**Hand-over after the visit: window cleaning robot**

The customer is a consumer brand that sells household appliances under its own name and has them made. Its buyers have tall windows and glass doors that they can't reach safely. They want a corded robot that travels over an upright, framed pane, wets the glass and wipes it.

- **Volume:** 30,000 a year.
- **Size:** at most 330 x 160 mm on the glass and 80 mm high, so that one hand can place it.
- **Mass:** at most 1.25 kg, without water and cords.
- **Grip:** standing on upright glass, it must resist 2.5 times its own weight before it slides. Reckon with a friction of 0.5 between damp cloth and glass.
- **Travel:** up, down and across the pane. It must wipe right up to a straight frame.
- **Water:** 30 ml on board, usable whichever way the robot is turned.
- **Supply:** the brand's own adapter, 24 V and 3 A (72 W), with a 5 m cable and a screw-locking 5.5 x 2.1 mm plug.
- **Power cut:** it must stay on the glass for at least 15 minutes and sound a warning.
- **Fall:** the brand supplies a 3 mm safety rope, 4 m long. Its drop tests on that rope peak at about 570 N. The robot must not tear off it.
- **Use:** one button on top, plus the brand's infrared remote. Whatever wipes the glass must come off by hand for washing.
- **Surroundings:** wet, dusty glass, indoors and out.

The maker is a contract manufacturer of small plastic appliances. Its toolroom accepts no more than two side slides in a mould. Assembly is hand work at benches with electric screwdrivers.

**Design reasoning**

**What keeps it on the pane**

At the mass limit, with its water, the robot weighs 1.28 kg x 9.81 = 12.6 N. A margin of 2.5 at a friction of 0.5 asks for 12.6 x 2.5 / 0.5 = 63 N of suction. The other load cases are wiping under that suction, lifting the body sideways, a power cut and a 570 N jerk on the rope.

**Two discs that take turns**

Belts beside a suction chamber are the obvious layout. They must pull the weight and also drag the cloth. With 66 N of suction, the belts need 69% of it to climb at all, which leaves the cloth under a third.

I use two round pads instead. One stands still as the anchor while its drive swings the body round it. The other wipes, and then they swap. All the suction presses on cloth. The pads are 145 mm across with centres 150 mm apart, so the footprint is nominally 295 x 145 mm with 5 mm between pads. They reach 3 mm beyond the shell at the ends and 2 mm at the sides, so cloth meets the frame first.

Each pad seals on a ring land with a mean diameter of about 118 mm. At 3 kPa that gives 3,000 x 0.785 x 0.118² = 33 N a pad, 66 N in all.

**One fan in the waist**

A fan for each disc loses on room. Pressure depends on tip speed, so a wheel of half the diameter would need twice the speed, and the space over the discs belongs to the drives. One 68 mm impeller sits between them. At 22,000 rpm its blade tips run at 77 m/s: 0.5 x 1.2 x 77² = 3.6 kPa. I expect 3 kPa to remain at the pads.

Air passes through cloth and wheel into a duct in the chassis floor, then up the impeller's neck, 22.6 mm inside. It leaves through the body, by slits under the cap and slots in the floor, some of them beneath the drive motors. The impeller and its welded shroud are moulded in PA6-GF30 for stiffness at speed. The brushless motor is bought, with a driver that also accepts battery voltage.

**Turning the discs**

The cloth's friction acts at about 60 mm radius: 33 x 0.5 x 0.06 = 1.0 N m. I allow 0.1 N m for the felt seal. Lifting the level body about one disc takes 1.13 x 9.81 x 0.075 = 0.83 N m.

A motor standing on a spur train loses: floor, a 15 mm train and the motor with its terminals reach 76 mm before leads and roof, and such a train runs back under load. I lay a 385-size motor flat and drive an 80-tooth wheel by a single-start worm. At an assumed efficiency of 0.6 this gives 0.028 x 80 x 0.6 = 1.3 N m at 5,600 / 80 = 70 rpm. The 1.5 A limit gives 2.0 N m. At that efficiency the worm's 5.7° lead isn't self-locking, so the bridge shorts a standing motor to slow any sinking.

The brass worm is turned and pressed on the motor shaft. At 2.0 N m its thrust is 2.0 / 0.0281 = 71 N, taken both ways by a 623 bearing, so the motor's own bearings see none. Handbooks allow so small a ball bearing only about a quarter of its static rating as thrust, here roughly 50 N, so a larger one must be fitted. The wheel is acetal, moulded over a sintered steel hub and hobbed. Steel hubs are needed because I estimate 80 MPa on the shaft's flats at 2.0 N m, where ABS bears about 42.

The 8 mm shaft is stainless 303, turned, milled and ground. It runs in a 688 bearing in the chassis, which takes the suction, and a 686 in the gear cover. A felt ring seals each turning wheel to the body.

**Pads that come off for washing**

A microfibre bonnet is drawn over an ABS ring by elastic in its hem. Six clips on the ring catch 0.4 mm over the cleaning wheel's ledge, and six pointed keys carry the torque. The clips stand above an unbroken sealing land, so they open no leak.

**Mist without a pump**

A pump would add a tube, and its pick-up would run dry when the robot turns. A 16 mm piezo mesh needs neither. A cotton wick round the tank's walls is meant to feed it in any position. The mist leaves sideways, tilted 10° toward the glass, and is aimed about 200 mm beside the body; its real reach is to be tested.

**Mouldings for this toolroom**

At 30,000 a year, the housings, cleaning wheels, rings and tank are moulded in ABS. Chassis and shell part at one seam 31 mm above the glass. The chassis carries both lower gearbox halves, the duct and the bearing seats, so one tool fixes their positions. It needs one slide, for the rope's hole; the shell needs two, for the exhaust slits. The window is smoked PC that passes infrared. Motor plates are stamped. Felt, foam and silicone seals are die-cut.

**Rope and power**

I design the rope's anchor for 570 N. The knot bears on a washer against a block about 7 mm thick: 570 / 28 mm² = 20 MPa. Two cheeks lead the pull toward the gearbox.

Walking takes 1.25 A for the fan, 0.85 for the wiping drive, 0.6 for the anchor's drive and 0.11 for the rest: 2.8 A of 3 A. Charging waits until the robot stands. Four lithium cells store 14.8 x 0.65 = 9.6 Wh.

Leads run round the fan housing in slotted combs, and none crosses a turning joint. The supply lead has a moulded strain relief and ends in the locking socket.

**Building and opening it**

Bearings, motors and shafts go into the chassis from above and below, then the gear covers. The fan unit, welded sprayer, boards, battery and cords follow. The shell arrives with button, window, panel board and cap fitted; its flat lead is plugged in beside the chassis. Six screws from below close the body. Felt, cleaning wheels and pads come last. The nozzle insert is bonded in and the filler plug pressed in once the shell is on. Service starts with pads, wheels, filler plug and six screws. Lifting the shell drags the nozzle over its sponge washer, which may then need replacing.

**Check against the brief**

- **Size:** met, 295 x 145 x 72 mm against 330 x 160 x 80 mm. A cloth that keeps its full 3 mm when stretched over the ring makes it 298 x 148 mm and leaves 2 mm between the pads.
- **Mass:** estimated at 1.1 kg against 1.25 kg, but not shown yet; the pieces and the loaded boards must be added up.
- **Standing grip:** met by calculation, 66 x 0.5 / 11.1 = 3.0 times the weight with water. The 3 kPa is to be tested.
- **Travel:** missed at a friction of 0.5 with the body upright, and to be tested first. With one pad turning, the anchor alone offers 16 N against 11 N of weight. The wiping disc also reacts on the body with up to 1.0 N m, while an anchor that already carries the weight can hold only about 0.7. The controller therefore turns that disc so that its reaction helps carry the body. With the body upright nothing offsets it, and walking relies on still cloth gripping better than sliding cloth. A valve in the duct must halve the wiping disc's suction and so its reaction, to 0.5 N m, which costs room and wiping pressure. Its flap, its drive and their place in the duct have still to be worked out, and it must open to both pads when the power is cut. The model below has neither this valve nor the fringe in the next point, and both hold up its release.
- **Wiping to the frame:** missed by up to 4 mm. The cloth touches the frame first, but its edge is rounded to a 4 mm radius; how far it flattens is to be tested. A 4 mm fringe of pile on the bonnet must fill that rounding but not stand out past it, as the other pad is only 2 to 5 mm away; its length and stiffness have still to be found by trying it wet against a frame. At the cord end the rope and the supply lead can also lie between body and frame, so the controller brings another side to the frame. Round pads leave about 30 mm in each corner, measured on the diagonal.
- **Water:** not safely met for volume. A tank of just 30 ml would fall short by what the wick can soak up, at most the volume of its 5 mm x 120 mm: 0.785 x 0.5² x 12 = 2.4 ml. Filled to the brim, the tank therefore holds about 32.5 ml with the wick in, which leaves 32.5 - 2.4 = 30.1 ml. That covers no moulding tolerance or trapped air, so the tank must grow. Feed in every position, and how much the wick leaves behind, are to be tested.
- **Supply:** not proven, as the estimates leave a thin margin below 3 A: 2.8 A walking and 2.9 A when it pushes against a frame with the anchor's drive stopped. Both drives at their 1.5 A limit would take 1.25 + 3.0 + 0.11 = 4.4 A, so the controller holds the two together to 1.5 A: 1.25 + 1.5 + 0.11 = 2.9 A; to be tested, and the wiping disc slowed if it comes to more than 3 A.
- **Power cut:** met by calculation, for time and grip, with new cells. At 2.4 kPa the fan would take 23 W and run for 21 minutes, but the pads would resist only 2.4 times the weight, just under the 2.5 asked for standing. On the battery the controller therefore sets the fan for 2.8 kPa: 66 x 2.8 / 3 x 0.5 / 11.1 = 2.8 times. Power rises with the cube of speed, so this takes 23 x (2.8 / 2.4)^1.5 = 29 W and leaves 9.6 x 0.85 / 29 W = 17 minutes; grip, time and the load on the cells are to be tested. Losing about a ninth of the capacity to age or cold brings it under 15, so a larger pack must be found. A sounder warns.
- **Fall:** to be tested. I estimate 25 MPa at the hole's edge, where ABS bears 42. A slanting pull and the weld line at the hole have still to be worked out.
- **Button, remote, washing by hand:** one button on top, met. A pad should push on with about 25 N; peeling it off is to be tried by hand. The infrared receiver isn't drawn yet, and the brand must supply its remote's code.
- **Surroundings:** to be tested. The fan draws air through damp cloth and blows it past the boards. Damp could short the lithium cells, so the soldered boards must be lacquered, all but their headers, switch, pressure sensor and sounder, which isn't in the model yet, and the battery comes in a sealed sleeve with a waterproof patch that still vents gas.
- **Volume and tooling:** slides met, two at most. The 40 screws suit electric screwdrivers; the maker must be asked about presses and ultrasonic welders, and the bench time for 30,000 a year worked out.

Still open: both pads share one duct without a valve, so a leak at one weakens both. Shutting off the leaking side wouldn't do: the other pad can hold about 0.7 N m beside the weight, and a level body asks for 0.83. When the suction drops, the controller stops both discs and sounds the warning; how large a leak the pads then stand is to be tested. The worm wheel has no throat, and its wear life is unproven: the load on its teeth must be worked out before release.

design.py (build123d, millimetres) builds the pieces and their assembly, and ends with product, the parts list, where each made piece names the folder of its shop programs. Part 1 of 3:

FILE: design.py
"""Twin-disc window cleaning robot. The glass is the plane z = 0; x runs along the body toward the cords."""

import functools
import math

from build123d import *


# ---- Outside
DISC_X, PAD_D, PAD_H, PAD_EDGE = 75, 145, 12, 4
LOBE_X, LOBE_R, WAIST, TOP_R = 74, 70.5, 64, 54.5
Z_BASE, Z_RIM, Z_SEAM, Z_SHELF, Z_TOP, Z_DRUM, Z_CAP = 16, 22, 31, 50, 66, 69, 72
CAP_R, RIM_W, DRUM_INSET, CAP_NOTCH_R = 48.5, 3.5, 1.2, 11
BUTTON_X, BUTTON_D = -51, 17
WINDOW_X, WINDOW_L, WINDOW_W = -79, 42, 21
PATCH_X0, PATCH_X1, PATCH_Y, PATCH_DEPTH = -24, 8, -50.5, 0.8
NOZZLE_Z, NOZZLE_W, NOZZLE_DROP = 37.3, 15, 5.2
NOTCH_X, NOTCH_W = 130, 16
SLIT_W, SLIT_Z0, SLIT_Z1 = 36, 59.5, 62.5  # exhaust in the shade of the cap
CORD_D, CORD_Z, ROPE_Z, ROPE_HOLE, ROPE_STUB = 3, 37.5, 23.5, 3.6, 7
GROMMET_NECK, GROMMET_FLANGE, Z_GROMMET, BOOT_END = 5.6, 8.2, 28.5, 143  # the supply lead's strain relief

# ---- Mouldings
WALL, COVER, RIB = 2.2, 1.8, 1.6
SIDE_DRAFT, DRAFT, RIB_DRAFT = 1.5, 1, 0.6
LIP_H, LIP_INSET, PLAY, FIT, WIDE_PLAY = 1.8, 1.2, 0.1, 0.2, 0.3
Z_FLOOR, Z_CEILING, Z_UNDER_SHELF = Z_BASE + WALL, Z_TOP - WALL, Z_SHELF - WALL
BOSS_D, PILOT_D, CLEAR_D = 6, 2.3, 3.2  # for 2.9 tapping screws
SMALL_BOSS_D, SMALL_PILOT_D, SMALL_CLEAR_D = 4.8, 1.7, 2.5  # for 2.2 tapping screws
SPIGOT_D, SPIGOT_H, LUG_D, LUG_H = 4.6, 1.2, 7.4, 3.2
Z_TOWER, TOWER_D, TOWER_BORE = 44, 10, 6.4
TOWERS = [(112, 44), (112, -44), (-112, 44), (-112, -44), (66, 58.5), (-66, -58.5)]
CAP_SCREW_R, Z_WELL = 33, 63
# A fall on the rope pulls with 570 N. A washer spreads it on a deep block, and two cheeks lead it to the gearbox: 25 MPa at the hole's edge, where ABS bears 42
ANCHOR_X, ANCHOR_W, Z_ANCHOR, CHEEK, KEEL_X, Z_KEEL = 137, 8.6, 29, 2, 105.5, 26
COMB_ANGLES, COMB_SLOTS, COMB_GAP, Z_COMB, Z_LEADS = (0, 120, 240, 300), (27.5, 31, 34.5), 1.6, 56.5, 53
FORK, Z_FORK = (116, -22), 48

# ---- Pads
CLOTH, HEM_R, STRETCH, GRIP_RIBS, ELASTIC_D = 3, 58, 1.4, 24, 2
RING_R = PAD_D / 2 - CLOTH + STRETCH
RING_R0, Z_RING, COLLAR_T, Z_COLLAR = 49, 5, 1.6, 12
WHEEL_R, Z_LEDGE, Z_WHEEL, FLANGE_R, SPOKES, HOOP_R = 54.2, 12, 13.4, 45.5, 12, 26.5
CLIPS, CLIP_W, CLIP_T, BARB = 6, 7, 1.1, 0.6
KEY_W, Z_KEY, KEY_POINT, KEY_FLARE = 8, 6.5, 2.2, 2
FELT_R0, FELT_R1, FELT = 48.5, 51.5, 3

# ---- Disc drives, in their own frame: x along the motor, y from the disc axis to the worm
MODULE, TEETH, PRESSURE_ANGLE, BACKLASH, FACE = 0.7, 80, 20, 0.06, 6
WORM_PITCH_D, WORM_LEAD, WORM_L, WORM_HUB_D, WORM_ENDS, WORM_BORE_L = 7, 2.21, 14, 5, (-20.7, 11), 12
LEAD_ANGLE = math.degrees(math.asin(MODULE / WORM_PITCH_D))
GEAR_PITCH_R = MODULE * TEETH / 2 / math.cos(math.radians(LEAD_ANGLE))
CENTRES = GEAR_PITCH_R + WORM_PITCH_D / 2
SPLAY, Z_AXIS, GEAR_ROOM_R, GEAR_ROOM_H = 16.5, 32.5, 30, 5.5
MOTOR_X, MOTOR_D, MOTOR_L, MOTOR_SHAFT_D, MOTOR_PILOT, MOTOR_HOLES, TERMINALS = 26, 27.7, 38, 2.3, 10, 16, 20  # 385 can motor
PLATE_T, PLATE_W, PLATE_H = 1.5, 25, 26
THRUST_X, THRUST_BORE, THRUST_D, THRUST_W = -15, 3, 10, 4  # bearing 623, which takes the worm's thrust both ways
SADDLE_X, NIP, MOTOR_END_PLAY = 50, 0.03, 0.6  # the cover nips the can and the thrust bearing
BAY = MOTOR_D / 2 - NIP + COVER
VENT_X, VENT_STEP, VENTS, VENT_L, VENT_W = 60.5, 4.8, 3, 15, 2.5
SHAFT_D, JOURNAL_D, SHAFT_COLLAR_D, FLATS, SHAFT_TAP = 8, 6, 10, 6.42, 9  # the flats have room in a hub as sintered
GEAR_SEAT_D, GROUND, SEAT_PRESS = 8.07, 0.005, 0.08  # ground to g5 in both bearings, whose outer rings are pressed in
HUB_L, HUB_D, HUB_HEX, HUB_STEP, HUB_BORE, HUB_FLATS, HUB_CHAMFER, HUB_COAT_R = 7.9, 11.2, 14, 1.6, 8.01, 6.52, 0.3, 10
Z_LOWER, Z_GEAR, Z_UPPER, Z_SHAFT_TOP, BEARING_W = Z_BASE, 27.3, 36.9, 43.9, 5
Z_HUB = Z_LOWER - HUB_L
Z_SHAFT, Z_FLATS, Z_JOURNAL, Z_SHAFT_CLIP = Z_HUB + 0.4, Z_LOWER + 0.3, Z_UPPER - 0.4, Z_UPPER + BEARING_W + 0.1
LOWER_D, UPPER_D, OUTER_RING = 16, 13, 1.1  # bearings 688 and 686, sealed on both sides
SHAFT_CLIP, WORM_CLIP = (4, 9, 0.7), (2.3, 6, 0.6)  # DIN 6799: groove, outside, thickness
Z_DECK, DECK_BOSS = 45, (-6, 38)

# ---- Fan and duct
DUCT_L, DUCT_W, DUCT_CORNER, Z_DUCT, DUCT_GASKET, GASKET_LAP, EYE_D, EYE_GAP = 83, 36, 5, 28, 2, 0.9, 26, 0.5
FAN_R, OUTLET_R, Z_FAN, Z_FAN_TOP, FAN_LUG_H = 39, 31.5, 30, 47, 2.5
FAN_LUGS = [(i * 35.6, j * 23.1) for i in (1, -1) for j in (1, -1)]
IMPELLER_D, BLADES, BLADE_T, IMPELLER_T, Z_SHROUD, Z_BACK = 68, 7, 1.3, 1.4, 31, 40.2
Z_NOSE, Z_FAN_SHOULDER, FAN_SHAFT_D, FAN_FLAT = 37, 43, 4, 1.5
FAN_MOTOR_D, FAN_PILOT, FAN_PCD, FAN_LEAD_ANGLE = 44, 12, 30, 150

# ---- Sprayer
TANK_WALL, Z_TANK, Z_LID, TANK_FACE, TANK_BACK, TANK_STEP = 1.3, 20.7, 44.3, -53.6, -65, -59.5  # the back steps in round a screw tower
TANK_CORNERS = [(13, -40.5), (-11, -40.5), (-30, -28.5), (-54, -28.5), (TANK_BACK, -39.5), (TANK_BACK, -51), (TANK_STEP, -54), (TANK_STEP, -64), (-11, -60.8)]
TANK_FEET, TANK_RESTS, Z_TANK_SCREW, Z_FOOT = [(-18, -49), (-45, -52)], [(-50, -38), (6, -45)], 17.9, 19.5
MIST_ANGLE, Z_SEAT, JET_D, INSERT_T = 10, 38.3, 7.6, 2.4  # the jet aims at the glass 200 mm beside the body
NECK, NECK_D, KEEPER, KEEPER_D, KEEPER_HEAD, VENT_D = (-17.5, -55.3), 7, (5, -52.6), 3, 5, 0.6
SCOOP_X, SCOOP_R, SCOOP_DEPTH = -19, 7, 1.6
SPONGE_BORE, SPONGE_D, SPONGE_T, SPONGE_FITTED = 8, 12, 3, 2.2  # washers that seal the filler and the nozzle to the shell
RIDGE_W, RIDGE_H = 0.5, 0.3  # energy director of the ultrasonic welds
WICK_D, WICK_BEND = 5, 5
WICK_RUN = [(0, -45.5), (-12, -45.5), (-31, -33), (-55, -33), (-55, -59), (-27, -57.3)]
WICK_PINS = [(-31.5, -37.7), (-50.2, -37.8), (-50.2, -53.9), (-33, -53.6)]
ATOMISER_D, ATOMISER_T, SEAL_T, SEAL_BORE, SEAL_SQUEEZE = 16, 0.7, 1, 9, 0.2
SEAT_D, SEAT_RIM, SEAT_FLOOR, WATER_HOLE = 19, 1.1, 1.6, 4.9

# ---- Boards and battery
BOARD_T, MAIN_R, MAIN_BACK, MAIN_TONGUE = 1.6, 53, -69, (-45, -26, 19)
Z_PANEL, PANEL_X0, PANEL_X1, PANEL_W = 55.4, -97, -45, 38
PANEL_SCREWS, PANEL_RESTS = [(-61, 15), (-61, -15)], [(-94.5, 16), (-94.5, -16)]
Z_SPRAY, SPRAY_BOX = 26, (-9, 47, 42, 59)
SPRAY_SCREWS = [(-5, 50.5), (43, 50.5)]
POST_R, POST_ANGLES, TAP_ANGLE = 41.5, (158, 198, 255), 226
CHIMNEY_D, Z_CHIMNEY, TUBE_BORE, TUBE_D, TUBE_L = 8, 40.5, 3, 5, 8
MAIN_PINS, PIN_D, Z_PIN = [(-112.5, -24), (-116, 23)], 2, 53  # they find the main board before its sensor meets the tube
SWITCH_H, SWITCH_BASE_H, KEY_TRAVEL, KEY_PLAY = 5, 3.5, 0.25, 0.4
Z_BUTTON = Z_CEILING - KEY_PLAY - 1.2
SOUND_R, SOUND_STEP, SOUND_D = 58.5, 5, 3
BATTERY, BATTERY_AT, FOAM, FOAM_FITTED, Z_CORNER = (52, 57, 14.5), (74, 4.5), 3, 2.1, 56.5
# JST families: pitch, length beyond the pins, body before and behind the pins, height, height with the plug
JST = {"XH": (2.5, 4.9, 2.35, 3.4, 7, 9.8), "PH": (2, 3.9, 1.7, 2.8, 6, 8)}
# Upright headers: family, ways, middle of the pin row, turn
MAIN_HEADERS = {"supply": ("XH", 2, (-75, -35), 90), "battery": ("XH", 3, (-83, -25.5), 90), "fan": ("XH", 4, (-83, 26), 90),
                "motor A": ("PH", 2, (-74, 45), 90), "motor B": ("PH", 2, (-74, -45), 90), "sprayer": ("PH", 3, (-75, 36), 90)}
SPRAY_HEADERS = {"control": ("PH", 3, (5, 51), 180), "atomiser": ("PH", 2, (19, 51), 0)}
RIBBON_NETS = ["+3V3", "GND", "LAMP3", "LAMP2", "LAMP1", "IR", "KEY"]
RIBBON_WAYS, RIBBON_MAIN_X, RIBBON_PANEL_X = len(RIBBON_NETS), -49, -90.5


def tan(degrees):
    return math.tan(math.radians(degrees))


def polar(r, degrees, centre=(0, 0)):
    return (centre[0] + r * math.cos(math.radians(degrees)), centre[1] + r * math.sin(math.radians(degrees)))


def spot(place, *point):
    """Where a point of a placed piece lies in the product."""
    return tuple((place * Location(point)).position)


DRIVES = [Location((-DISC_X, 0, 0), (0, 0, SPLAY)), Location((DISC_X, 0, 0), (0, 0, 180 + SPLAY))]
ON_WORM_AXIS = Plane((0, CENTRES, Z_AXIS), x_dir=(0, -1, 0), z_dir=(1, 0, 0))
LUG_ANGLES, LUG_XS = (197, 305), (34, -6)
COVER_LUGS = [(LUG_XS[0], CENTRES + 20.2), (LUG_XS[1], CENTRES + 17.4), *(polar(GEAR_ROOM_R + 6.2, a) for a in LUG_ANGLES)]
LUG_ROOTS = [(LUG_XS[0], CENTRES + BAY - 1), (LUG_XS[1], CENTRES + 11), *(polar(GEAR_ROOM_R, a) for a in LUG_ANGLES)]
CAP_SCREWS = [polar(CAP_SCREW_R, 120 * k) for k in range(3)]
FAN_SCREWS = [polar(FAN_PCD / 2, 90 + 120 * k) for k in range(3)]
MAIN_POSTS = [polar(POST_R, a, (-DISC_X, 0)) for a in POST_ANGLES]
MAIN_SCREWS = [*MAIN_POSTS, spot(DRIVES[0], *DECK_BOSS, 0)[:2]]
VACUUM_TAP = polar(POST_R, TAP_ANGLE, (-DISC_X, 0))
NOZZLE = Plane((0, -WAIST + (NOZZLE_Z - Z_SEAM) * tan(SIDE_DRAFT), NOZZLE_Z), x_dir=(1, 0, 0), z_dir=(0, -1, tan(SIDE_DRAFT)))
SEAT = Plane((0, TANK_FACE + (Z_LID - Z_SEAT) * tan(MIST_ANGLE), Z_SEAT), x_dir=(1, 0, 0), z_dir=(0, -1, -tan(MIST_ANGLE)))
SNOUT = NOZZLE.offset(-INSERT_T - SPONGE_FITTED)
ANCHOR = Plane((ANCHOR_X - (Z_SEAM - ROPE_Z) * tan(RIB_DRAFT), 0, ROPE_Z), x_dir=(0, 1, 0), z_dir=(-1, 0, tan(RIB_DRAFT)))
Z_BATTERY = Z_DECK + FOAM_FITTED
Z_MAIN_TOP, Z_PANEL_TOP, Z_SPRAY_TOP = Z_DECK + BOARD_T, Z_PANEL + BOARD_T, Z_SPRAY + BOARD_T
UP = (Align.CENTER, Align.CENTER, Align.MIN)
DOWN = (Align.CENTER, Align.CENTER, Align.MAX)
CUT = Mode.SUBTRACT


# ---- Sketches and features that several pieces use
def oblong(x0, x1, y0, y1, r=0):
    with BuildSketch() as s:
        with Locations(((x0 + x1) / 2, (y0 + y1) / 2)):
            Rectangle(x1 - x0, y1 - y0)
        if r:
            fillet(s.vertices(), r)
    return s.sketch


def annulus(r0, r1):
    with BuildSketch() as s:
        Circle(r1)
        if r0:
            Circle(r0, mode=CUT)
    return s.sketch


def strip(a, b, width):
    """A round-ended strip from point a to point b."""
    with BuildSketch() as s:
        SlotCenterPoint(((a[0] + b[0]) / 2, (a[1] + b[1]) / 2), b, width)
    return s.sketch


def spokes(r0, r1, width, count, start=0):
    with BuildSketch() as s:
        with PolarLocations((r0 + r1) / 2, count, start):
            Rectangle(r1 - r0, width)
    return s.sketch


def two_flats(d, across):
    with BuildSketch() as s:
        Circle(d / 2)
        Rectangle(d + 1, across, mode=Mode.INTERSECT)
    return s.sketch


def drafted(sketch, z0, z1, angle=DRAFT):
    """The sketch, true at z0, drawn to z1 and narrowing by the angle on its way."""
    way = (0, 0, math.copysign(1, z1 - z0))
    with BuildPart() as p:
        for face in sketch.faces():
            solid = Solid.extrude(face.moved(Pos(0, 0, z0)), (0, 0, z1 - z0))
            sides = [f for f in solid.faces() if abs(f.normal_at().Z) < 0.5]
            add(solid.draft(sides, Plane((0, 0, z0), z_dir=way), angle) if angle else solid)
    return p.part


def layer(sketch, z0, z1, mode=Mode.ADD):
    """Extrudes the sketch straight from z0 to z1 in the piece that is being built."""
    extrude(Pos(0, 0, z0) * sketch, z1 - z0, dir=(0, 0, 1), mode=mode)


def pegs(spots, root, tip, d, mode=Mode.ADD, angle=RIB_DRAFT):
    """Round bosses or cored holes, d across at the tip and wider toward the root."""
    height = abs(tip - root)
    with Locations([Location((x, y, root), (0 if tip > root else 180, 0, 0)) for x, y in spots]):
        if angle:
            Cone(d / 2 + height * tan(angle), d / 2, height, align=UP, mode=mode)
        else:
            Cylinder(d / 2, height, align=UP, mode=mode)


def holes(spots, z0, z1, d):
    pegs(spots, z0, z1, d, CUT, 0)


def turned(points, mode=Mode.ADD, rounds=()):
    """Revolves the outline of (r, z) points about z; rounds lists (point, radius) for the corners that are blended."""
    with BuildSketch(Plane.XZ, mode=Mode.PRIVATE) as s:
        with BuildLine():
            Polyline(points, close=True)
        make_face()
        for corner, radius in rounds:
            fillet(s.vertices().sort_by_distance((*corner, 0))[0], radius)
    revolve(s.sketch, Axis.Z, mode=mode)


def plan(inset=0):
    """The figure of eight: two lobes and two hollow arcs that touch them."""
    r, w = LOBE_R - inset, WAIST - inset
    hollow = (LOBE_X**2 + w * w - r * r) / (2 * (r - w))
    x, y = LOBE_X * hollow / (r + hollow), (w + hollow) * r / (r + hollow)
    with BuildSketch() as s:
        with BuildLine():
            for k in (1, -1):
                ThreePointArc((-x, k * y), (0, k * w), (x, k * y))
                ThreePointArc((k * x, y), (k * (LOBE_X + r), 0), (k * x, -y))
        make_face()
    return s.sketch


def cap_plan(inset=0):
    with BuildSketch() as s:
        with Locations(Rot(0, 0, 180)):
            Circle(CAP_R - inset)
        with Locations(Pos(BUTTON_X, 0) * Rot(0, 0, 180)):
            Circle(CAP_NOTCH_R + inset, mode=CUT)
        fillet(s.vertices(), max(3 - inset, 0.5))
    return s.sketch


def window_plan(grow=0):
    with BuildSketch() as s:
        with Locations((WINDOW_X, 0)):
            SlotOverall(WINDOW_L + 2 * grow, WINDOW_W + 2 * grow, rotation=90)
    return s.sketch


def notch_plan(grow=0):
    return oblong(NOTCH_X - grow, NOTCH_X + 30, -NOTCH_W / 2 - grow, NOTCH_W / 2 + grow, 1.5 + grow)


def nozzle_plan(inset, top, width=NOZZLE_W + 2):
    """The U of the nozzle insert about its opening, no wider than width."""
    r, middle = NOZZLE_W / 2 - inset, NOZZLE_W / 2 - NOZZLE_DROP
    flare = (top - middle) * tan(SIDE_DRAFT)
    with BuildSketch() as s:
        with BuildLine():
            ThreePointArc((-r, middle), (0, middle - r), (r, middle))
            Polyline((r, middle), (r + flare, top), (-r - flare, top), (-r, middle))
        make_face()
        Trapezoid(width + 0.7, 34, 90 - SIDE_DRAFT, rotation=180, mode=Mode.INTERSECT)
    return s.sketch


def battery_plan(grow=0):
    return Pos(*BATTERY_AT) * oblong(-BATTERY[0] / 2 - grow, BATTERY[0] / 2 + grow, -BATTERY[1] / 2 - grow, BATTERY[1] / 2 + grow)


def cord_arch(width, z0, x0, x1, flare=0):
    """An upright slot or tab from z0 to a round top about the supply lead, between x0 and x1; flare is its draft."""
    r = width / 2
    foot = r + (CORD_Z - z0) * tan(flare)
    with BuildPart() as p:
        with BuildSketch(Plane.YZ.offset(x0)):
            with BuildLine():
                ThreePointArc((-r, CORD_Z), (0, CORD_Z + r), (r, CORD_Z))
                Polyline((r, CORD_Z), (foot, z0), (-foot, z0), (-r, CORD_Z))
            make_face()
        extrude(amount=x1 - x0, dir=(1, 0, 0))
    return p.part


# ---- Shell and what it carries
def cord_slot():
    return cord_arch(GROMMET_NECK + PLAY, Z_SEAM, NOTCH_X - WALL - 1, NOTCH_X + 1, 2) - drafted(notch_plan(), Z_SEAM, Z_TOP, -DRAFT)


def nozzle_slot():
    """The inner half of the wall behind the nozzle insert, open to the seam, so that the shell passes the nozzle's washer."""
    low, high = Z_SEAM - NOZZLE_Z - 1, Z_SHELF - PATCH_DEPTH - NOZZLE_Z + 0.1
    with BuildPart() as p:
        with BuildSketch(NOZZLE.offset(-WALL / 2)):
            with Locations((0, (low + high) / 2)):
                Trapezoid(SPONGE_D + 0.8, high - low, 90 - RIB_DRAFT)
        extrude(amount=WALL / 2 - INSERT_T - FIT)
    return p.part


@functools.cache
def shell_room():
    """The room under the shell, with the rebate for the chassis's lip."""
    foot = LOBE_R - WALL - (Z_UNDER_SHELF - Z_SEAM) * tan(SIDE_DRAFT)
    with BuildPart() as lobe:
        turned([(0, Z_UNDER_SHELF), (foot, Z_UNDER_SHELF), (foot - 0.3, Z_SHELF - 0.7), (TOP_R - 0.9, Z_CEILING), (0, Z_CEILING)])
    with BuildPart() as p:
        add(drafted(plan(WALL), Z_SEAM, Z_UNDER_SHELF, SIDE_DRAFT))
        with Locations(Location((LOBE_X, 0, 0), (0, 0, 180)), Location((-LOBE_X, 0, 0))):
            add(lobe.part)
        pegs([(0, 0)], Z_UNDER_SHELF, Z_CEILING, 2 * (CAP_R - DRUM_INSET - WALL), angle=DRAFT)
        add(drafted(notch_plan(WALL), Z_SEAM, Z_TOP, -DRAFT), mode=CUT)
        layer(plan(LIP_INSET - FIT) - plan(WALL + FIT), Z_SEAM, Z_SEAM + LIP_H + FIT)
    return p.part


def make_shell():
    shelf_r = LOBE_R - (Z_SHELF - Z_SEAM) * tan(SIDE_DRAFT)
    drum_r = CAP_R - DRUM_INSET
    drum_foot = (drum_r + (Z_TOP - Z_SHELF) * tan(DRAFT), Z_SHELF)
    pack, z_pack = battery_plan(WIDE_PLAY).bounding_box(), Z_BATTERY + BATTERY[2] / 2
    recess = Z_SHELF - PATCH_DEPTH
    with BuildPart() as lobe:
        turned([(0, Z_SHELF), (shelf_r, Z_SHELF), (TOP_R, Z_TOP), (0, Z_TOP)], rounds=[((TOP_R, Z_TOP), 1.5)])
    with BuildPart() as p:
        # Skin: side wall, two cones, and the drum under the cap
        add(drafted(plan(), Z_SEAM, Z_SHELF, SIDE_DRAFT))
        turned([(0, Z_SHELF - 1), (drum_r + 3, Z_SHELF - 1), (drum_r + 3, Z_SHELF), drum_foot, (drum_r, Z_TOP), (0, Z_TOP)], rounds=[(drum_foot, 2)])
        with Locations(Location((LOBE_X, 0, 0), (0, 0, 180)), Location((-LOBE_X, 0, 0))):
            add(lobe.part)
        layer(cap_plan(DRUM_INSET) - cap_plan(RIM_W - PLAY), Z_TOP, Z_DRUM)
        add(drafted(notch_plan(), Z_SEAM, Z_TOP + 1, -DRAFT), mode=CUT)
        add(shell_room(), mode=CUT)
        # Window, button, exhaust slits, and the slot that slides over the supply lead's grommet
        layer(window_plan(), Z_CEILING, Z_TOP, CUT)
        holes([(BUTTON_X, 0)], Z_CEILING, Z_TOP, BUTTON_D)
        layer(oblong(-SLIT_W / 2, SLIT_W / 2, -CAP_R - 1, CAP_R + 1), SLIT_Z0, SLIT_Z1, CUT)
        add(cord_slot(), mode=CUT)
        # Recess of the filler plug and seat of the nozzle insert
        layer(oblong(PATCH_X0, PATCH_X1, -WAIST - 5, PATCH_Y, 2.5), recess, Z_SHELF + 1, CUT)
        holes([NECK], Z_UNDER_SHELF, Z_SHELF, SPONGE_BORE)
        holes([KEEPER], Z_UNDER_SHELF, Z_SHELF, KEEPER_D)
        extrude(NOZZLE.offset(1) * nozzle_plan(0, 16), -1 - WALL / 2, mode=CUT)
        add(nozzle_slot(), mode=CUT)
        # A scoop lets a nail under the plug's flap
        pegs([(SCOOP_X, -WAIST - SCOOP_R + SCOOP_DEPTH)], recess, recess - 3, 2 * (SCOOP_R - 3), CUT, 45)
        # Opening for the fan motor and wells for the cap's bosses
        holes([(0, 0)], Z_CEILING, Z_TOP, FAN_MOTOR_D + 6)
        pegs(CAP_SCREWS, Z_CEILING, Z_WELL - 2, SMALL_BOSS_D + 4, angle=DRAFT)
        pegs(CAP_SCREWS, Z_TOP, Z_WELL, SMALL_BOSS_D + 0.3, CUT, DRAFT)
        holes(CAP_SCREWS, Z_WELL - 2, Z_WELL, SMALL_CLEAR_D)
        # Bosses for the chassis and the panel board
        for x, y in TOWERS:
            roof = Z_SHELF + (shelf_r - math.hypot(abs(x) - LOBE_X, y)) * (Z_TOP - Z_SHELF) / (shelf_r - TOP_R)
            add(drafted(Pos(x, y) * annulus(0, BOSS_D / 2), Z_TOWER, Z_CEILING, -RIB_DRAFT) & shell_room())
            pegs([(x, y)], Z_TOWER, roof - 2 * WALL + 0.3, PILOT_D - 0.2, CUT)
        pegs(PANEL_SCREWS, Z_CEILING, Z_PANEL_TOP, SMALL_BOSS_D)
        pegs(PANEL_RESTS, Z_CEILING, Z_PANEL_TOP, 2.4)
        pegs(PANEL_SCREWS, Z_PANEL_TOP, Z_CEILING - 0.2, SMALL_PILOT_D - 0.1, CUT)
        # Two ribs hold the battery down, and their ramps push it into the chassis's corners
        for x in (pack.min.X + 12, pack.max.X - 12):
            layer(oblong(x - 0.6, x + 0.6, pack.min.Y - 1, pack.max.Y), Z_BATTERY + BATTERY[2], Z_CEILING)
            stop = drafted(oblong(x - 0.7, x + 0.7, pack.min.Y - 4, pack.min.Y), Z_CEILING, z_pack - 3.5, RIB_DRAFT)
            add(stop - drafted(battery_plan(WIDE_PLAY), z_pack, z_pack - 4, -35))
    return p.part


def make_cap_rim():
    with BuildPart() as p:
        layer(cap_plan(), Z_DRUM, Z_CAP)
        chamfer(p.edges().group_by(Axis.Z)[-1], 1.5, 2.4, reference=p.faces().sort_by(Axis.Z)[-1])
        layer(cap_plan(RIM_W + PLAY), Z_DRUM - 1.5, Z_DRUM)
        layer(cap_plan(RIM_W), Z_CAP - COVER, Z_CAP, CUT)
        layer(cap_plan(RIM_W + 1.6), Z_DRUM - 1.5, Z_CAP, CUT)
    return p.part


def make_cap():
    with BuildPart() as p:
        layer(cap_plan(RIM_W + WIDE_PLAY), Z_CAP - COVER, Z_CAP)
        chamfer(p.edges().group_by(Axis.Z)[-1], 0.3)
        pegs(CAP_SCREWS, Z_CAP - COVER, Z_WELL, SMALL_BOSS_D - 0.2)
        pegs(CAP_SCREWS, Z_WELL, Z_CAP - COVER - 0.2, SMALL_PILOT_D - 0.1, CUT)
    return p.part


def make_window():
    with BuildPart() as p:
        layer(window_plan(-FIT), Z_CEILING, Z_TOP + 0.2)
        chamfer(p.edges().group_by(Axis.Z)[-1], 0.3)
        layer(window_plan(2), Z_CEILING - 1.2, Z_CEILING)
        add(drafted(window_plan(-2), Z_CEILING - 1.2, Z_TOP - 1.8), mode=CUT)
    return p.part


def make_button():
    """Lies on its switch by a cross of ribs, with play under the shell so that it never holds the switch down."""
    r, top = BUTTON_D / 2 - WIDE_PLAY, Z_TOP + 0.6
    with BuildPart() as p:
        turned([(0, top), (r, top), (r, Z_BUTTON + 1.2), (r + 1.8, Z_BUTTON + 1.2), (r + 1.8, Z_BUTTON), (r - 1.3, Z_BUTTON), (r - 1.4, top - 1.5), (0, top - 1.5)],
               rounds=[((r, top), 0.6), ((r - 1.4, top - 1.5), 0.6)])
        add(drafted(spokes(-0.5, r - 1, 1.1, 4), top - 1.5, Z_BUTTON, RIB_DRAFT))
        layer(spokes(-0.5, 2, 1, 4), Z_PANEL_TOP + SWITCH_H, Z_BUTTON)
    return p.part


def make_nozzle_insert():
    top = Z_SHELF - PATCH_DEPTH - NOZZLE_Z - 0.1
    with BuildPart() as p:
        layer(nozzle_plan(0.15, top), -WALL / 2, 0.2)
        layer(nozzle_plan(0.15, top) & oblong(-SPONGE_D / 2, SPONGE_D / 2, -NOZZLE_W, top), -INSERT_T, -WALL / 2)
        pegs([(0, 0)], 0.2, -INSERT_T, JET_D, CUT, 5)
    return p.part


def make_filler_plug():
    """A flap with a hollow stopper, and a keeper whose head holds harder than the stopper does."""
    seat, tip = Z_SHELF - PATCH_DEPTH, Z_LID - 1.5
    with BuildPart() as p:
        layer(oblong(PATCH_X0 + 0.2, PATCH_X1 - 0.2, -WAIST + 0.2, PATCH_Y - 0.2, 2.3), seat, seat + 1.4)
        fillet(p.edges().group_by(Axis.Z)[-1], 0.5)
        pegs([NECK], seat, tip, NECK_D + 0.3, angle=0)
        chamfer(p.edges().group_by(Axis.Z)[0], 0.6)
        pegs([NECK], tip, seat, NECK_D - 3, CUT, DRAFT)
        holes([NECK], seat, seat + 1.4, VENT_D)  # lets air in as the tank empties
        pegs([KEEPER], seat, Z_UNDER_SHELF, KEEPER_D + 0.2, angle=0)
        pegs([KEEPER], Z_UNDER_SHELF, Z_UNDER_SHELF - 0.8, KEEPER_HEAD, angle=0)
        pegs([KEEPER], Z_UNDER_SHELF - 0.8, Z_UNDER_SHELF - 1.9, KEEPER_HEAD - 2.2, angle=45)
    return p.part


# ---- Chassis and covers
def tub(inset, bottom, bevel):
    with BuildPart() as p:
        add(drafted(plan(inset), Z_SEAM, bottom, SIDE_DRAFT))
        chamfer(p.edges().group_by(Axis.Z)[0], bevel)
    return p.part


def gearbox_plan(grow=0):
    """The room of worm and wheel, or with grow its outside."""
    with BuildSketch() as s:
        Circle(GEAR_ROOM_R + grow)
        add(oblong(THRUST_X + RIB - grow, MOTOR_X - PLATE_T - PLAY - RIB + grow, 10, CENTRES + 11.3 + grow))
        if grow:
            add(bulkhead_plan())
            add(pedestal_plan(grow))
    return s.sketch


def pedestal_plan(grow=0):
    """The room of the thrust bearing and its clip, or with grow its outside."""
    return oblong(WORM_ENDS[0] - 0.4 - grow, THRUST_X + grow, CENTRES - THRUST_D / 2 - grow, CENTRES + THRUST_D / 2 + grow)


def pedestal_core(grow=0):
    """Hollows the thrust bearing's pedestal from below."""
    return drafted(pedestal_plan(grow) - annulus(0, GEAR_ROOM_R + RIB - grow), Z_BASE, Z_AXIS - THRUST_D / 2 - COVER + grow)


def bulkhead_plan():
    return oblong(MOTOR_X - PLATE_T - PLAY - RIB, MOTOR_X + PLAY + RIB, CENTRES - BAY, CENTRES + BAY)


def thrust_bore():
    """Clears the worm's hub and its clip, and leaves a shoulder on each side of the bearing's outer ring; along z, away from the motor."""
    r, near, far = THRUST_D / 2 - OUTER_RING, -THRUST_X - RIB - 1, 0.4 - WORM_ENDS[0]
    with BuildPart() as p:
        turned([(0, near), (r, near), (r, far - 0.1), (0, far)])
    return p.part


def motor_seats(side):
    """Cuts the slot of the motor plate, the cradle of the can and the pocket of the thrust bearing, above (1) or below (-1) the worm's axis."""
    slot = oblong(MOTOR_X - PLATE_T - 0.05, MOTOR_X + 0.05, CENTRES - PLATE_W / 2 - 0.05, CENTRES + PLATE_W / 2 + 0.05)
    add(drafted(slot, Z_AXIS + side * (PLATE_H / 2 + FIT), Z_AXIS, -RIB_DRAFT), mode=CUT)
    with BuildSketch(ON_WORM_AXIS.offset(MOTOR_X - PLATE_T - 2.5), mode=Mode.PRIVATE) as opening:
        SlotOverall(MOTOR_HOLES + 6, MOTOR_PILOT + 0.6)
    extrude(opening.sketch, 3, mode=CUT)
    extrude(ON_WORM_AXIS.offset(MOTOR_X - 0.5) * annulus(0, BAY - COVER), MOTOR_L, mode=CUT)
    extrude(ON_WORM_AXIS.offset(THRUST_X + NIP) * annulus(0, THRUST_D / 2 - NIP), -THRUST_W - 2 * NIP, mode=CUT)
    with Locations(Location((0, CENTRES, Z_AXIS), (0, -90, 90 + 90 * side))):
        add(thrust_bore(), mode=CUT)


def gearbox_bed():
    """The lower half of a gearbox, which stands on the chassis's floor."""
    with BuildPart() as p:
        add(drafted(gearbox_plan(RIB), Z_AXIS, Z_FLOOR, -RIB_DRAFT))
        add(drafted(gearbox_plan(), Z_AXIS, Z_FLOOR, RIB_DRAFT), mode=CUT)
        add(drafted(oblong(SADDLE_X, SADDLE_X + RIB, CENTRES - BAY, CENTRES + BAY), Z_AXIS, Z_FLOOR, -RIB_DRAFT))
        motor_seats(-1)
        pegs([(0, 0)], Z_FLOOR, Z_LOWER + BEARING_W + RIB, LOWER_D + 4)
        add(drafted(spokes(LOWER_D / 2 + 1, GEAR_ROOM_R + 0.5, RIB, 5, 18 + 36), Z_FLOOR, Z_LOWER + BEARING_W + RIB, RIB_DRAFT))
        pegs(COVER_LUGS, Z_FLOOR, Z_AXIS, BOSS_D)
        for root, lug in zip(LUG_ROOTS[1:], COVER_LUGS[1:]):
            add(drafted(strip(root, lug, 3.6), Z_AXIS, Z_FLOOR, -RIB_DRAFT) - drafted(gearbox_plan(), Z_AXIS, Z_FLOOR, RIB_DRAFT))
        pegs(COVER_LUGS, Z_AXIS, Z_AXIS + SPIGOT_H, SPIGOT_D - 0.2, angle=5)
        pegs(COVER_LUGS, Z_AXIS + SPIGOT_H, Z_FLOOR + 0.5, PILOT_D - 0.25, CUT)
    return p.part


def duct_plan(grow=0):
    return oblong(-DUCT_L / 2 - grow, DUCT_L / 2 + grow, -DUCT_W / 2 - grow, DUCT_W / 2 + grow, DUCT_CORNER + grow)


def knot_room():
    """The well of the rope's knot, and the room over the block that the knot pulls on."""
    with BuildPart() as p:
        add(drafted(oblong(NOTCH_X, ANCHOR_X, -ANCHOR_W / 2, ANCHOR_W / 2, 0.8), Z_SEAM, Z_FLOOR + 1, RIB_DRAFT))
        fillet(p.edges().group_by(Axis.Z)[0], 0.6)
        add(drafted(oblong(ANCHOR_X - 2, NOTCH_X + 30, -ANCHOR_W / 2, ANCHOR_W / 2) & plan(WALL), Z_SEAM, Z_ANCHOR, RIB_DRAFT))
    return p.part


def keels():
    """The anchor's cheeks run on inside, and fall toward the gearbox."""
    wall = NOTCH_X - WALL
    with BuildPart() as p:
        for side in (1, -1):
            add(drafted(oblong(KEEL_X, wall + 1, *sorted((side * ANCHOR_W / 2, side * (ANCHOR_W / 2 + CHEEK)))), Z_SEAM, Z_FLOOR, -RIB_DRAFT))
        split(bisect_by=Plane((KEEL_X, 0, Z_KEEL), z_dir=(Z_KEEL - Z_SEAM + 1, 0, wall - KEEL_X)), keep=Keep.BOTTOM)
    return p.part


def bearing_seat(d, mouth, way):
    """The seat of a bearing that is pressed in upward (1) or downward (-1): a lead-in, a straight land, and a shoulder for its outer ring."""
    r, floor = (d - SEAT_PRESS) / 2, mouth + way * BEARING_W
    with BuildPart() as p:
        turned([(0, mouth), (r + 0.4, mouth), (r + 0.06, mouth + way * 0.5), (r, mouth + way * (BEARING_W - 3)), (r, floor), (d / 2 - OUTER_RING, floor), (d / 2 - OUTER_RING - 0.05, floor + way * RIB), (0, floor + way * RIB)])
    return p.part


def comb(x0, slots, bottom, top, floor):
    """A wall from x0 outward with slots, open at the top, that leads are pushed into."""
    with BuildPart() as p:
        add(drafted(oblong(x0, slots[-1] + COMB_GAP / 2 + 1.5, -RIB / 2, RIB / 2), top, bottom, -RIB_DRAFT))
        for x in slots:
            add(drafted(oblong(x - COMB_GAP / 2, x + COMB_GAP / 2, -RIB, RIB), floor, top, -RIB_DRAFT), mode=CUT)
    return p.part


def make_chassis():
    discs = [(-DISC_X, 0), (DISC_X, 0)]
    outside = tub(0, Z_BASE, Z_RIM - Z_BASE)
    skin = tub(1, Z_BASE + 1, Z_RIM - Z_BASE - 0.6)
    duct_top, pack = Z_DUCT - 0.7 * DUCT_GASKET, battery_plan().bounding_box()
    with BuildPart() as p:
        add(outside)
        add(tub(WALL, Z_FLOOR, Z_RIM - Z_BASE - 1.3), mode=CUT)
        layer(plan(LIP_INSET) - plan(WALL), Z_SEAM, Z_SEAM + LIP_H)
        layer(oblong(-SPONGE_D / 2, SPONGE_D / 2, -WAIST, -WAIST + 2 * WALL), Z_SEAM, Z_SEAM + LIP_H, CUT)
        # The rope's anchor under the cord notch, with a bell mouth; the grommet's slot and a fork for its lead
        add((drafted(notch_plan(WALL), Z_SEAM, Z_FLOOR, -DRAFT) - drafted(notch_plan(), Z_SEAM, Z_FLOOR)) & skin)
        add(drafted(oblong(NOTCH_X - 1, NOTCH_X + 30, -ANCHOR_W / 2 - CHEEK, ANCHOR_W / 2 + CHEEK), Z_SEAM, Z_FLOOR, -RIB_DRAFT) & skin)
        add(knot_room(), mode=CUT)
        add(keels())
        with Locations(Plane((LOBE_X + LOBE_R, 0, ROPE_Z), z_dir=(-1, 0, 0)).location):
            Cylinder(ROPE_HOLE / 2, LOBE_X + LOBE_R - ANCHOR_X + 1, align=UP, mode=CUT)
            Cone(ROPE_HOLE / 2 + 1, ROPE_HOLE / 2 - 0.1, 2.8, align=UP, mode=CUT)
        layer(oblong(NOTCH_X - WALL - 1, NOTCH_X + 1, -GROMMET_NECK / 2, GROMMET_NECK / 2), Z_GROMMET, Z_SEAM, CUT)
        with Locations(FORK):
            add(comb(-COMB_GAP / 2 - 1.5, [0], Z_FLOOR, Z_FORK, Z_FORK - 7))
        # Gearbox beds, bearing seats and the grooves of the felt seals
        with Locations(DRIVES):
            add(gearbox_bed())
            add(drafted(annulus(FELT_R0 - 1.4, FELT_R0 - 0.2) + annulus(FELT_R1 + 0.2, FELT_R1 + 1.4), Z_BASE, Z_BASE - 1.2, 0))
            add(bearing_seat(LOWER_D, Z_LOWER, 1), mode=CUT)
            add(pedestal_core(), mode=CUT)
        # Part of the fan's air leaves past the drive motors and cools them
        with BuildSketch(Plane.XY.offset(Z_BASE)):
            with Locations([at * Pos(VENT_X, CENTRES) for at in DRIVES]):
                with GridLocations(VENT_STEP, 1, VENTS, 1):
                    SlotOverall(VENT_L, VENT_W, rotation=90)
        extrude(amount=WALL, mode=CUT)
        # Two corners that the battery is laid into
        corners = (battery_plan(WIDE_PLAY + RIB) - battery_plan(WIDE_PLAY)) & oblong(0, NOTCH_X, pack.max.Y - 4.5, WAIST)
        corners -= oblong(pack.min.X + 7, pack.max.X - 7, 0, WAIST)
        add(drafted(corners, Z_CORNER, Z_FLOOR, -RIB_DRAFT) - drafted(battery_plan(WIDE_PLAY - PLAY), Z_CORNER - 1.7, Z_CORNER + 0.1, -28))
        # Duct with a port over each wheel, and the fan's bosses
        add(drafted(duct_plan() - duct_plan(-RIB), duct_top, Z_FLOOR, -RIB_DRAFT))
        for x, y in discs:
            layer(duct_plan(-RIB - 0.6) & (Pos(x, y) * annulus(0, FELT_R0 - 2)), Z_BASE, Z_FLOOR, CUT)
        pegs(FAN_LUGS, Z_FLOOR, Z_DUCT, BOSS_D)
        pegs(FAN_LUGS, Z_DUCT, Z_DUCT + SPIGOT_H, SPIGOT_D - 0.2, angle=5)
        pegs(FAN_LUGS, Z_DUCT + SPIGOT_H, Z_FLOOR, PILOT_D - 0.2, CUT)
        # Towers for the shell's screws
        pegs(TOWERS, Z_FLOOR, Z_TOWER, TOWER_D)
        pegs(TOWERS, Z_BASE, Z_TOWER - 2, TOWER_BORE, CUT)
        holes(TOWERS, Z_TOWER - 2, Z_TOWER, CLEAR_D)
        # Posts and pins of the boards, the chimney that holds the pressure tube, seats of the tank, sound holes and exhaust slots
        pegs(MAIN_POSTS, Z_FLOOR, Z_DECK, 6.2)
        pegs(MAIN_POSTS, Z_BASE, Z_DECK - 8, 3.2, CUT)
        pegs(MAIN_POSTS, Z_DECK, Z_DECK - 6.5, SMALL_PILOT_D - 0.1, CUT)
        pegs(SPRAY_SCREWS, Z_FLOOR, Z_SPRAY, SMALL_BOSS_D)
        pegs(SPRAY_SCREWS, Z_SPRAY, Z_FLOOR + 0.5, SMALL_PILOT_D - 0.1, CUT)
        pegs(MAIN_PINS, Z_FLOOR, Z_DECK - FIT, 3.2)
        pegs(MAIN_PINS, Z_DECK - FIT, Z_PIN - 1.2, PIN_D - 0.15)
        pegs(MAIN_PINS, Z_PIN - 1.2, Z_PIN, PIN_D - 1.05, angle=20)
        pegs([VACUUM_TAP], Z_FLOOR, Z_CHIMNEY, CHIMNEY_D)
        pegs([VACUUM_TAP], Z_BASE, Z_CHIMNEY - TUBE_L - RIB, TUBE_D - 0.6, CUT)
        holes([VACUUM_TAP], Z_BASE, Z_CHIMNEY, TUBE_BORE)
        pegs([VACUUM_TAP], Z_CHIMNEY, Z_CHIMNEY - TUBE_L, TUBE_D - 0.3, CUT)
        pegs([VACUUM_TAP], Z_CHIMNEY, Z_CHIMNEY - 0.6, TUBE_D - 0.3, CUT, 40)
        pegs(TANK_FEET, Z_FLOOR, Z_FOOT + 0.8, SMALL_BOSS_D + 3.2)
        pegs(TANK_FEET, Z_FOOT + 0.8, Z_FOOT, SMALL_BOSS_D + 2 * FIT, CUT, 5)
        pegs(TANK_FEET, Z_BASE, Z_TANK_SCREW, SMALL_BOSS_D, CUT)
        holes(TANK_FEET, Z_TANK_SCREW, Z_FOOT, SMALL_CLEAR_D)
        holes([polar(SOUND_R, 180 + SOUND_STEP * k, discs[0]) for k in range(-3, 4)], Z_BASE, Z_FLOOR, SOUND_D)
        with BuildSketch(Plane.XY.offset(Z_BASE)):
            with Locations((17, 49)):
                with GridLocations(5, 1, 7, 1):
                    SlotOverall(14, VENT_W, rotation=90)
        extrude(amount=WALL, mode=CUT)
    return p.part


def hood_window():
    """Lays the motor's can open to the fan's air."""
    return drafted(oblong(MOTOR_X + 4, SADDLE_X - 2.5, CENTRES - 10, CENTRES + 10, 2), Z_AXIS + 8, Z_AXIS + BAY + 1, -3)


def make_gear_cover():
    ceiling, boss = Z_AXIS + GEAR_ROOM_H, Z_UPPER + BEARING_W
    with BuildPart() as p:
        add(drafted(gearbox_plan(RIB), Z_AXIS, ceiling + COVER, RIB_DRAFT))
        add(drafted(bulkhead_plan(), Z_AXIS, Z_AXIS + PLATE_H / 2 + COVER, RIB_DRAFT))
        with BuildSketch(ON_WORM_AXIS.offset(MOTOR_X + 1)):
            Circle(BAY)
            Rectangle(3 * BAY, 2 * BAY, align=(Align.CENTER, Align.MAX), mode=Mode.INTERSECT)
        extrude(amount=SADDLE_X + RIB - MOTOR_X - 1)
        add(drafted(oblong(SADDLE_X + RIB, SADDLE_X + 10, 0, 2 * CENTRES), Z_AXIS, Z_AXIS + BAY + 1, -DRAFT), mode=CUT)
        add(hood_window(), mode=CUT)
        for root, lug in zip(LUG_ROOTS, COVER_LUGS):
            add(drafted(strip(root, lug, LUG_D), Z_AXIS, Z_AXIS + LUG_H))
        # The ribs carry the main board on one drive and the battery on the other, and leave room for the shaft's clip
        pegs([(0, 0)], ceiling, boss, UPPER_D + 4)
        add(drafted(spokes(UPPER_D / 2 + 1, 22, RIB, 6, 14), ceiling + COVER, Z_DECK, RIB_DRAFT))
        pegs([(0, 0)], Z_DECK, boss, 24, CUT, 30)
        add(drafted(annulus(21, 21 + RIB), ceiling + COVER, Z_DECK))
        pegs([DECK_BOSS], ceiling + COVER, Z_DECK, SMALL_BOSS_D)
        pegs([DECK_BOSS], Z_DECK, Z_DECK - 5.7, SMALL_PILOT_D - 0.1, CUT)
        add(drafted(gearbox_plan(), Z_AXIS, ceiling, RIB_DRAFT), mode=CUT)
        motor_seats(1)
        pegs([(0, 0)], ceiling, Z_UPPER - 1.2, UPPER_D + 4)
        add(bearing_seat(UPPER_D, boss, -1), mode=CUT)
        # Two sockets across the wheel sit on their tapered spigots without play and line the bearings up; the others are clear
        pegs(COVER_LUGS[1::2], Z_AXIS, Z_AXIS + SPIGOT_H + FIT, SPIGOT_D - 0.2 - 2 * FIT * tan(5), CUT, 5)
        pegs(COVER_LUGS[::2], Z_AXIS, Z_AXIS + SPIGOT_H + FIT, SPIGOT_D, CUT, 5)
        holes(COVER_LUGS, Z_AXIS, Z_AXIS + LUG_H, CLEAR_D)
    return p.part


def fan_lugs():
    with BuildSketch() as s:
        for x, y in FAN_LUGS:
            add(strip((0.8 * x, 0.8 * y), (x, y), LUG_D))
    return s.sketch


def make_duct_cover():
    with BuildPart() as p:
        layer(duct_plan(GASKET_LAP) + annulus(0, FAN_R) + fan_lugs(), Z_DUCT, Z_FAN)
        layer(annulus(FAN_R - COVER - 1.6, FAN_R - COVER - WIDE_PLAY), Z_FAN, Z_FAN + 1.2)
        layer(annulus(EYE_D / 2 + 1.5, EYE_D / 2 + 3), Z_FAN, Z_SHROUD - 0.4)  # a second gap against the air that leaks back to the eye
        holes([(0, 0)], Z_DUCT, Z_FAN, EYE_D)
        pegs(FAN_LUGS, Z_DUCT, Z_FAN, SPIGOT_D + 0.1, CUT, 3)
    return p.part


def make_duct_gasket():
    with BuildPart() as p:
        layer(duct_plan(GASKET_LAP) - duct_plan(-RIB - GASKET_LAP), 0, DUCT_GASKET)
    return p.part


def make_fan_housing():
    with BuildPart() as p:
        add(drafted(annulus(0, FAN_R), Z_FAN, Z_FAN_TOP))
        layer(fan_lugs(), Z_FAN, Z_FAN + FAN_LUG_H)
        add(drafted(annulus(0, FAN_R - COVER), Z_FAN, Z_FAN_TOP - 2), mode=CUT)
        # Six outlets, and a slotted guard that keeps the leads and the cap off the motor's bell
        layer(annulus(OUTLET_R, FAN_R - COVER - 0.8) - spokes(25, FAN_R, 7, 6), Z_FAN_TOP - 2, Z_FAN_TOP, CUT)
        collar = annulus(FAN_MOTOR_D / 2 + 0.5, FAN_MOTOR_D / 2 + 0.5 + COVER) - spokes(15, 30, 4, 6, FAN_LEAD_ANGLE) - spokes(15, 30, 10, 1, FAN_LEAD_ANGLE)
        add(drafted(collar, Z_FAN_TOP, Z_CAP - COVER - WIDE_PLAY, RIB_DRAFT))
        with Locations([Rot(0, 0, angle) for angle in COMB_ANGLES]):
            add(comb(FAN_MOTOR_D / 2 + 1.5, COMB_SLOTS, Z_FAN_TOP, Z_COMB, Z_FAN_TOP + 1.5))
        holes([(0, 0)], Z_FAN_TOP - 2, Z_FAN_TOP, FAN_PILOT + PLAY)
        holes(FAN_SCREWS, Z_FAN_TOP - 2, Z_FAN_TOP, 3.4)
        holes(FAN_LUGS, Z_FAN, Z_FAN + FAN_LUG_H, CLEAR_D)
    return p.part


def blades(width):
    """Backward-curved blades for a fan that turns clockwise seen from the cap, which tightens its nut."""
    with BuildSketch() as blade:
        with BuildLine(mode=Mode.PRIVATE) as line:
            ThreePointArc(polar(14, 0), polar(24, 42), polar(IMPELLER_D / 2 - 1, 70))
        SlotArc(line.wire(), width)
    with BuildSketch() as s:
        with PolarLocations(0, BLADES):
            add(blade.sketch)
    return s.sketch


def fan_bore(grow=0):
    with BuildSketch() as s:
        Circle(FAN_SHAFT_D / 2 + grow)
        add(oblong(FAN_FLAT + grow, FAN_SHAFT_D, -FAN_SHAFT_D, FAN_SHAFT_D), mode=CUT)
    return s.sketch


def make_impeller():
    top = Z_BACK + IMPELLER_T
    with BuildPart() as p:
        turned([(0, Z_NOSE), (3.8, Z_NOSE), (4.2, Z_BACK), (IMPELLER_D / 2, Z_BACK), (IMPELLER_D / 2, top), (4, top), (3.9, Z_FAN_SHOULDER), (0, Z_FAN_SHOULDER)],
               rounds=[((4.2, Z_BACK), 2)])
        add(drafted(blades(BLADE_T), Z_BACK, Z_SHROUD + IMPELLER_T - 0.4, RIB_DRAFT))
        layer(fan_bore(0.02), Z_NOSE, Z_FAN_SHOULDER, CUT)
    return p.part


def make_impeller_shroud():
    lip, top = EYE_D / 2 - EYE_GAP, Z_SHROUD + IMPELLER_T
    with BuildPart() as p:
        turned([(lip - 1.2, Z_DUCT + 0.5), (lip - 0.05, Z_DUCT + 0.5), (lip, Z_SHROUD), (IMPELLER_D / 2, Z_SHROUD), (IMPELLER_D / 2, top), (lip - 1.1, top)],
               rounds=[((lip - 1.1, top), 1.2), ((lip, Z_SHROUD), 0.4)])
        layer(blades(BLADE_T - 0.1), top - 0.4, top, CUT)
    return p.part


# ---- Drives
def gear_section(turn):
    """The involute teeth of the worm wheel, one of them centred on the angle turn."""
    angle = math.atan(tan(PRESSURE_ANGLE) / math.cos(math.radians(LEAD_ANGLE)))
    base = GEAR_PITCH_R * math.cos(angle)

    def half(r):
        at = math.acos(base / r)
        return math.degrees(math.pi / 2 / TEETH - BACKLASH / 2 / GEAR_PITCH_R + math.tan(angle) - angle - math.tan(at) + at)

    radii = (GEAR_PITCH_R - 1.25 * MODULE, GEAR_PITCH_R, GEAR_PITCH_R + MODULE)
    with BuildSketch() as s:
        with BuildLine():
            for k in range(TEETH):
                middle = turn + 360 * k / TEETH
                rise, fall = ([polar(r, middle + way * half(r)) for r in radii] for way in (-1, 1))
                ThreePointArc(*rise)
                Line(rise[2], fall[2])
                ThreePointArc(*fall[::-1])
                Line(fall[0], polar(radii[0], middle + 360 / TEETH - half(radii[0])))
        make_face()
    return s.sketch


def hub_outside(z):
    """A hexagon between two round ends, so that the plastic locks it both ways."""
    with BuildPart() as p:
        with BuildSketch(Plane.XY.offset(z + HUB_STEP)) as s:
            RegularPolygon(HUB_HEX / 2, 6, major_radius=False)
            fillet(s.vertices(), 1.5)
        extrude(amount=HUB_L - 2 * HUB_STEP)
        pegs([(0, 0)], z + HUB_STEP, z, HUB_D, angle=10)
        pegs([(0, 0)], z + HUB_L - HUB_STEP, z + HUB_L, HUB_D, angle=10)
    return p.part


def make_drive_hub():
    """Spreads the shaft's torque into a wheel: at 2 N m, 80 MPa on the steel flats and 14 MPa on the plastic."""
    with BuildPart() as p:
        add(hub_outside(0))
        layer(two_flats(HUB_BORE, HUB_FLATS), 0, HUB_L, CUT)
        # Each chamfer ends in a land, so that the punch has no feather edge
        for floor, mouth in ((HUB_CHAMFER, 0), (HUB_L - HUB_CHAMFER, HUB_L)):
            add(drafted(two_flats(HUB_BORE + 0.3, HUB_FLATS + 0.3), floor, mouth, -30), mode=CUT)
    return p.part


def gear_rim():
    """(r, z) round the teeth, whose ends are chamfered so that they find the worm."""
    tip, low, high = GEAR_PITCH_R + MODULE, Z_AXIS - FACE / 2, Z_AXIS + FACE / 2
    return [(tip - 1.2, low), (tip, low + 0.7), (tip, high - 0.7), (tip - 1.2, high)]

def make_gear_blank():
    rim, hub, top = GEAR_PITCH_R - 2.4, HUB_COAT_R, Z_GEAR + HUB_L
    with BuildPart() as p:
        turned([(0, Z_GEAR), (hub - 0.1, Z_GEAR), (hub, Z_AXIS - 1.3), (rim - 0.1, Z_AXIS - 1.3), (rim, Z_AXIS - FACE / 2), *gear_rim(), (rim, Z_AXIS + FACE / 2),
                (rim - 0.1, Z_AXIS + 1.3), (hub, Z_AXIS + 1.3), (hub - 0.1, top), (0, top)],
               rounds=[((r, Z_AXIS + side * 1.3), 0.7) for r in (hub, rim - 0.1) for side in (-1, 1)])
        add(hub_outside(Z_GEAR), mode=CUT)
    return p.part


def make_worm_wheel():
    reach = FACE / 2 + 0.5
    twist = math.degrees(reach * tan(LEAD_ANGLE) / GEAR_PITCH_R)
    with BuildPart() as teeth:
        loft([Pos(0, 0, Z_AXIS + k * reach) * gear_section(k * twist) for k in (-1, 1)], ruled=True)
        holes([(0, 0)], Z_GEAR, Z_UPPER + 1, 2 * GEAR_PITCH_R - 4)
        foot, *_, head = gear_rim()
        turned([(GEAR_PITCH_R - 2.5, foot[1]), foot, (foot[0] + FACE / 2 / tan(30), Z_AXIS), head, (GEAR_PITCH_R - 2.5, head[1])], Mode.INTERSECT)
    with BuildPart() as p:
        add(make_gear_blank())
        pegs([(0, 0)], Z_GEAR, Z_UPPER, 2 * GEAR_PITCH_R - 4, Mode.INTERSECT, 0)
        add(teeth.part)
    return p.part


WORM_TIP_R, WORM_ROOT_R = WORM_PITCH_D / 2 + MODULE, WORM_PITCH_D / 2 - 1.25 * MODULE
WORM_GAP = WORM_LEAD / 2 + BACKLASH - 2.5 * MODULE * tan(PRESSURE_ANGLE)  # width of the groove at its root


def clip_groove(clip, z, way):
    """Cuts the groove of a DIN 6799 clip, from z upward (1) or downward (-1)."""
    layer(annulus(clip[0] / 2, clip[1] / 2), *sorted((z, z + way * (clip[2] + 0.05))), CUT)


def make_worm():
    """One start, right hand; pressed on the knurl of the motor's shaft to the floor of its bore. Its own journal runs in the thrust bearing."""
    hub, half, journal, (tail, nose) = WORM_HUB_D / 2, WORM_L / 2, THRUST_BORE / 2, WORM_ENDS
    start, out = -4 * WORM_LEAD, WORM_TIP_R + 0.1
    mouth = WORM_GAP / 2 + (out - WORM_ROOT_R) * tan(PRESSURE_ANGLE)
    with BuildPart() as groove:
        with BuildLine() as path:
            Helix(WORM_LEAD, WORM_LEAD, WORM_PITCH_D / 2)
        with BuildSketch(Plane.XZ):
            Polygon((WORM_ROOT_R, -WORM_GAP / 2), (out, -mouth), (out, mouth), (WORM_ROOT_R, WORM_GAP / 2), align=None)
        sweep(path=path.line, is_frenet=True)
    with BuildPart() as p:
        turned([(0, tail), (journal - 0.3, tail), (journal, tail + 0.3), (journal, THRUST_X), (hub, THRUST_X), (hub, -half), (WORM_TIP_R, -half), (WORM_TIP_R, half), (hub, half),
                (hub, nose), (0, nose)])
        clip_groove(WORM_CLIP, THRUST_X - THRUST_W, -1)
        for k in range(8):
            add(Pos(0, 0, start + k * WORM_LEAD) * groove.part, mode=CUT)
        holes([(0, 0)], nose - WORM_BORE_L, nose, MOTOR_SHAFT_D - 0.1)
        holes([(0, 0)], nose - WORM_BORE_L + 0.5, nose, MOTOR_SHAFT_D)
        pegs([(0, 0)], nose, nose - 0.3, MOTOR_SHAFT_D, CUT, 45)
    return p.part


def shaft_outline(stock=0):
    """(r, z) from the wheel's end to the top; stock is left on the three faces that are ground. Both cones reach under the flats and lead the hubs on."""
    r, seat, j, c, edge = (SHAFT_D - GROUND) / 2 + stock, GEAR_SEAT_D / 2 + stock, (JOURNAL_D - GROUND) / 2 + stock, SHAFT_COLLAR_D / 2, 0.4
    return [(r - 1.1, Z_SHAFT), (r, Z_SHAFT + 1.1), (r, Z_LOWER + BEARING_W), (c, Z_LOWER + BEARING_W), (c, Z_GEAR), (seat, Z_GEAR), (seat, Z_GEAR + HUB_L),
            (j, Z_JOURNAL), (j, Z_SHAFT_TOP - edge), (j - edge, Z_SHAFT_TOP)]


def make_output_shaft():
    """Slips through both bearings. The wheel's screw clamps hub and lower inner ring against its collar: that bearing takes the suction, the upper one a pull on the pad."""
    tapped = Z_SHAFT + SHAFT_TAP
    with BuildPart() as p:
        turned([(0, Z_SHAFT), *shaft_outline(), (0, Z_SHAFT_TOP)])
        clip_groove(SHAFT_CLIP, Z_SHAFT_CLIP, 1)
        for z0, z1 in ((Z_SHAFT, Z_FLATS), (Z_GEAR, Z_UPPER)):
            layer(oblong(-6, 6, FLATS / 2, 6) + oblong(-6, 6, -6, -FLATS / 2), z0, z1, CUT)
        # M4 for the wheel's screw
        turned([(0, Z_SHAFT), (2, Z_SHAFT), (2, tapped), (1.65, tapped), (1.65, tapped + 2), (0, tapped + 3)], CUT)
    return p.part


PLATE_HOLES = [(-MOTOR_HOLES / 2, 0), (MOTOR_HOLES / 2, 0)]
PLATE_HOLE_D, PLATE_CORNER = 2.7, 1


def make_motor_plate():
    with BuildPart() as p:
        layer(oblong(-PLATE_W / 2, PLATE_W / 2, -PLATE_H / 2, PLATE_H / 2, PLATE_CORNER), 0, PLATE_T)
        holes([(0, 0)], 0, PLATE_T, MOTOR_PILOT + PLAY)
        holes(PLATE_HOLES, 0, PLATE_T, PLATE_HOLE_D)
    return p.part


# ---- Pads
def keys(play=0, flare=0):
    """The wheel's pointed driving keys, or with play and flare their slots in the ring's collar."""
    half, tip, shoulder = KEY_W / 2 + play, Z_KEY - play, Z_KEY + KEY_POINT - play
    side = [(0.5 + play, tip), (half, shoulder), *([(half + 0.02, Z_COLLAR - 1.3)] if flare else []), (half + 0.04 + flare, Z_COLLAR)]
    with BuildPart() as key:
        with BuildSketch(Plane.YZ.offset(WHEEL_R - 1.5)):
            Polygon(*side, *[(-y, z) for y, z in side[::-1]], align=None)
        extrude(amount=2 * COLLAR_T + 1)
    with BuildPart() as p:
        with PolarLocations(0, CLIPS, 180 / CLIPS):
            add(key.part)
    return p.part
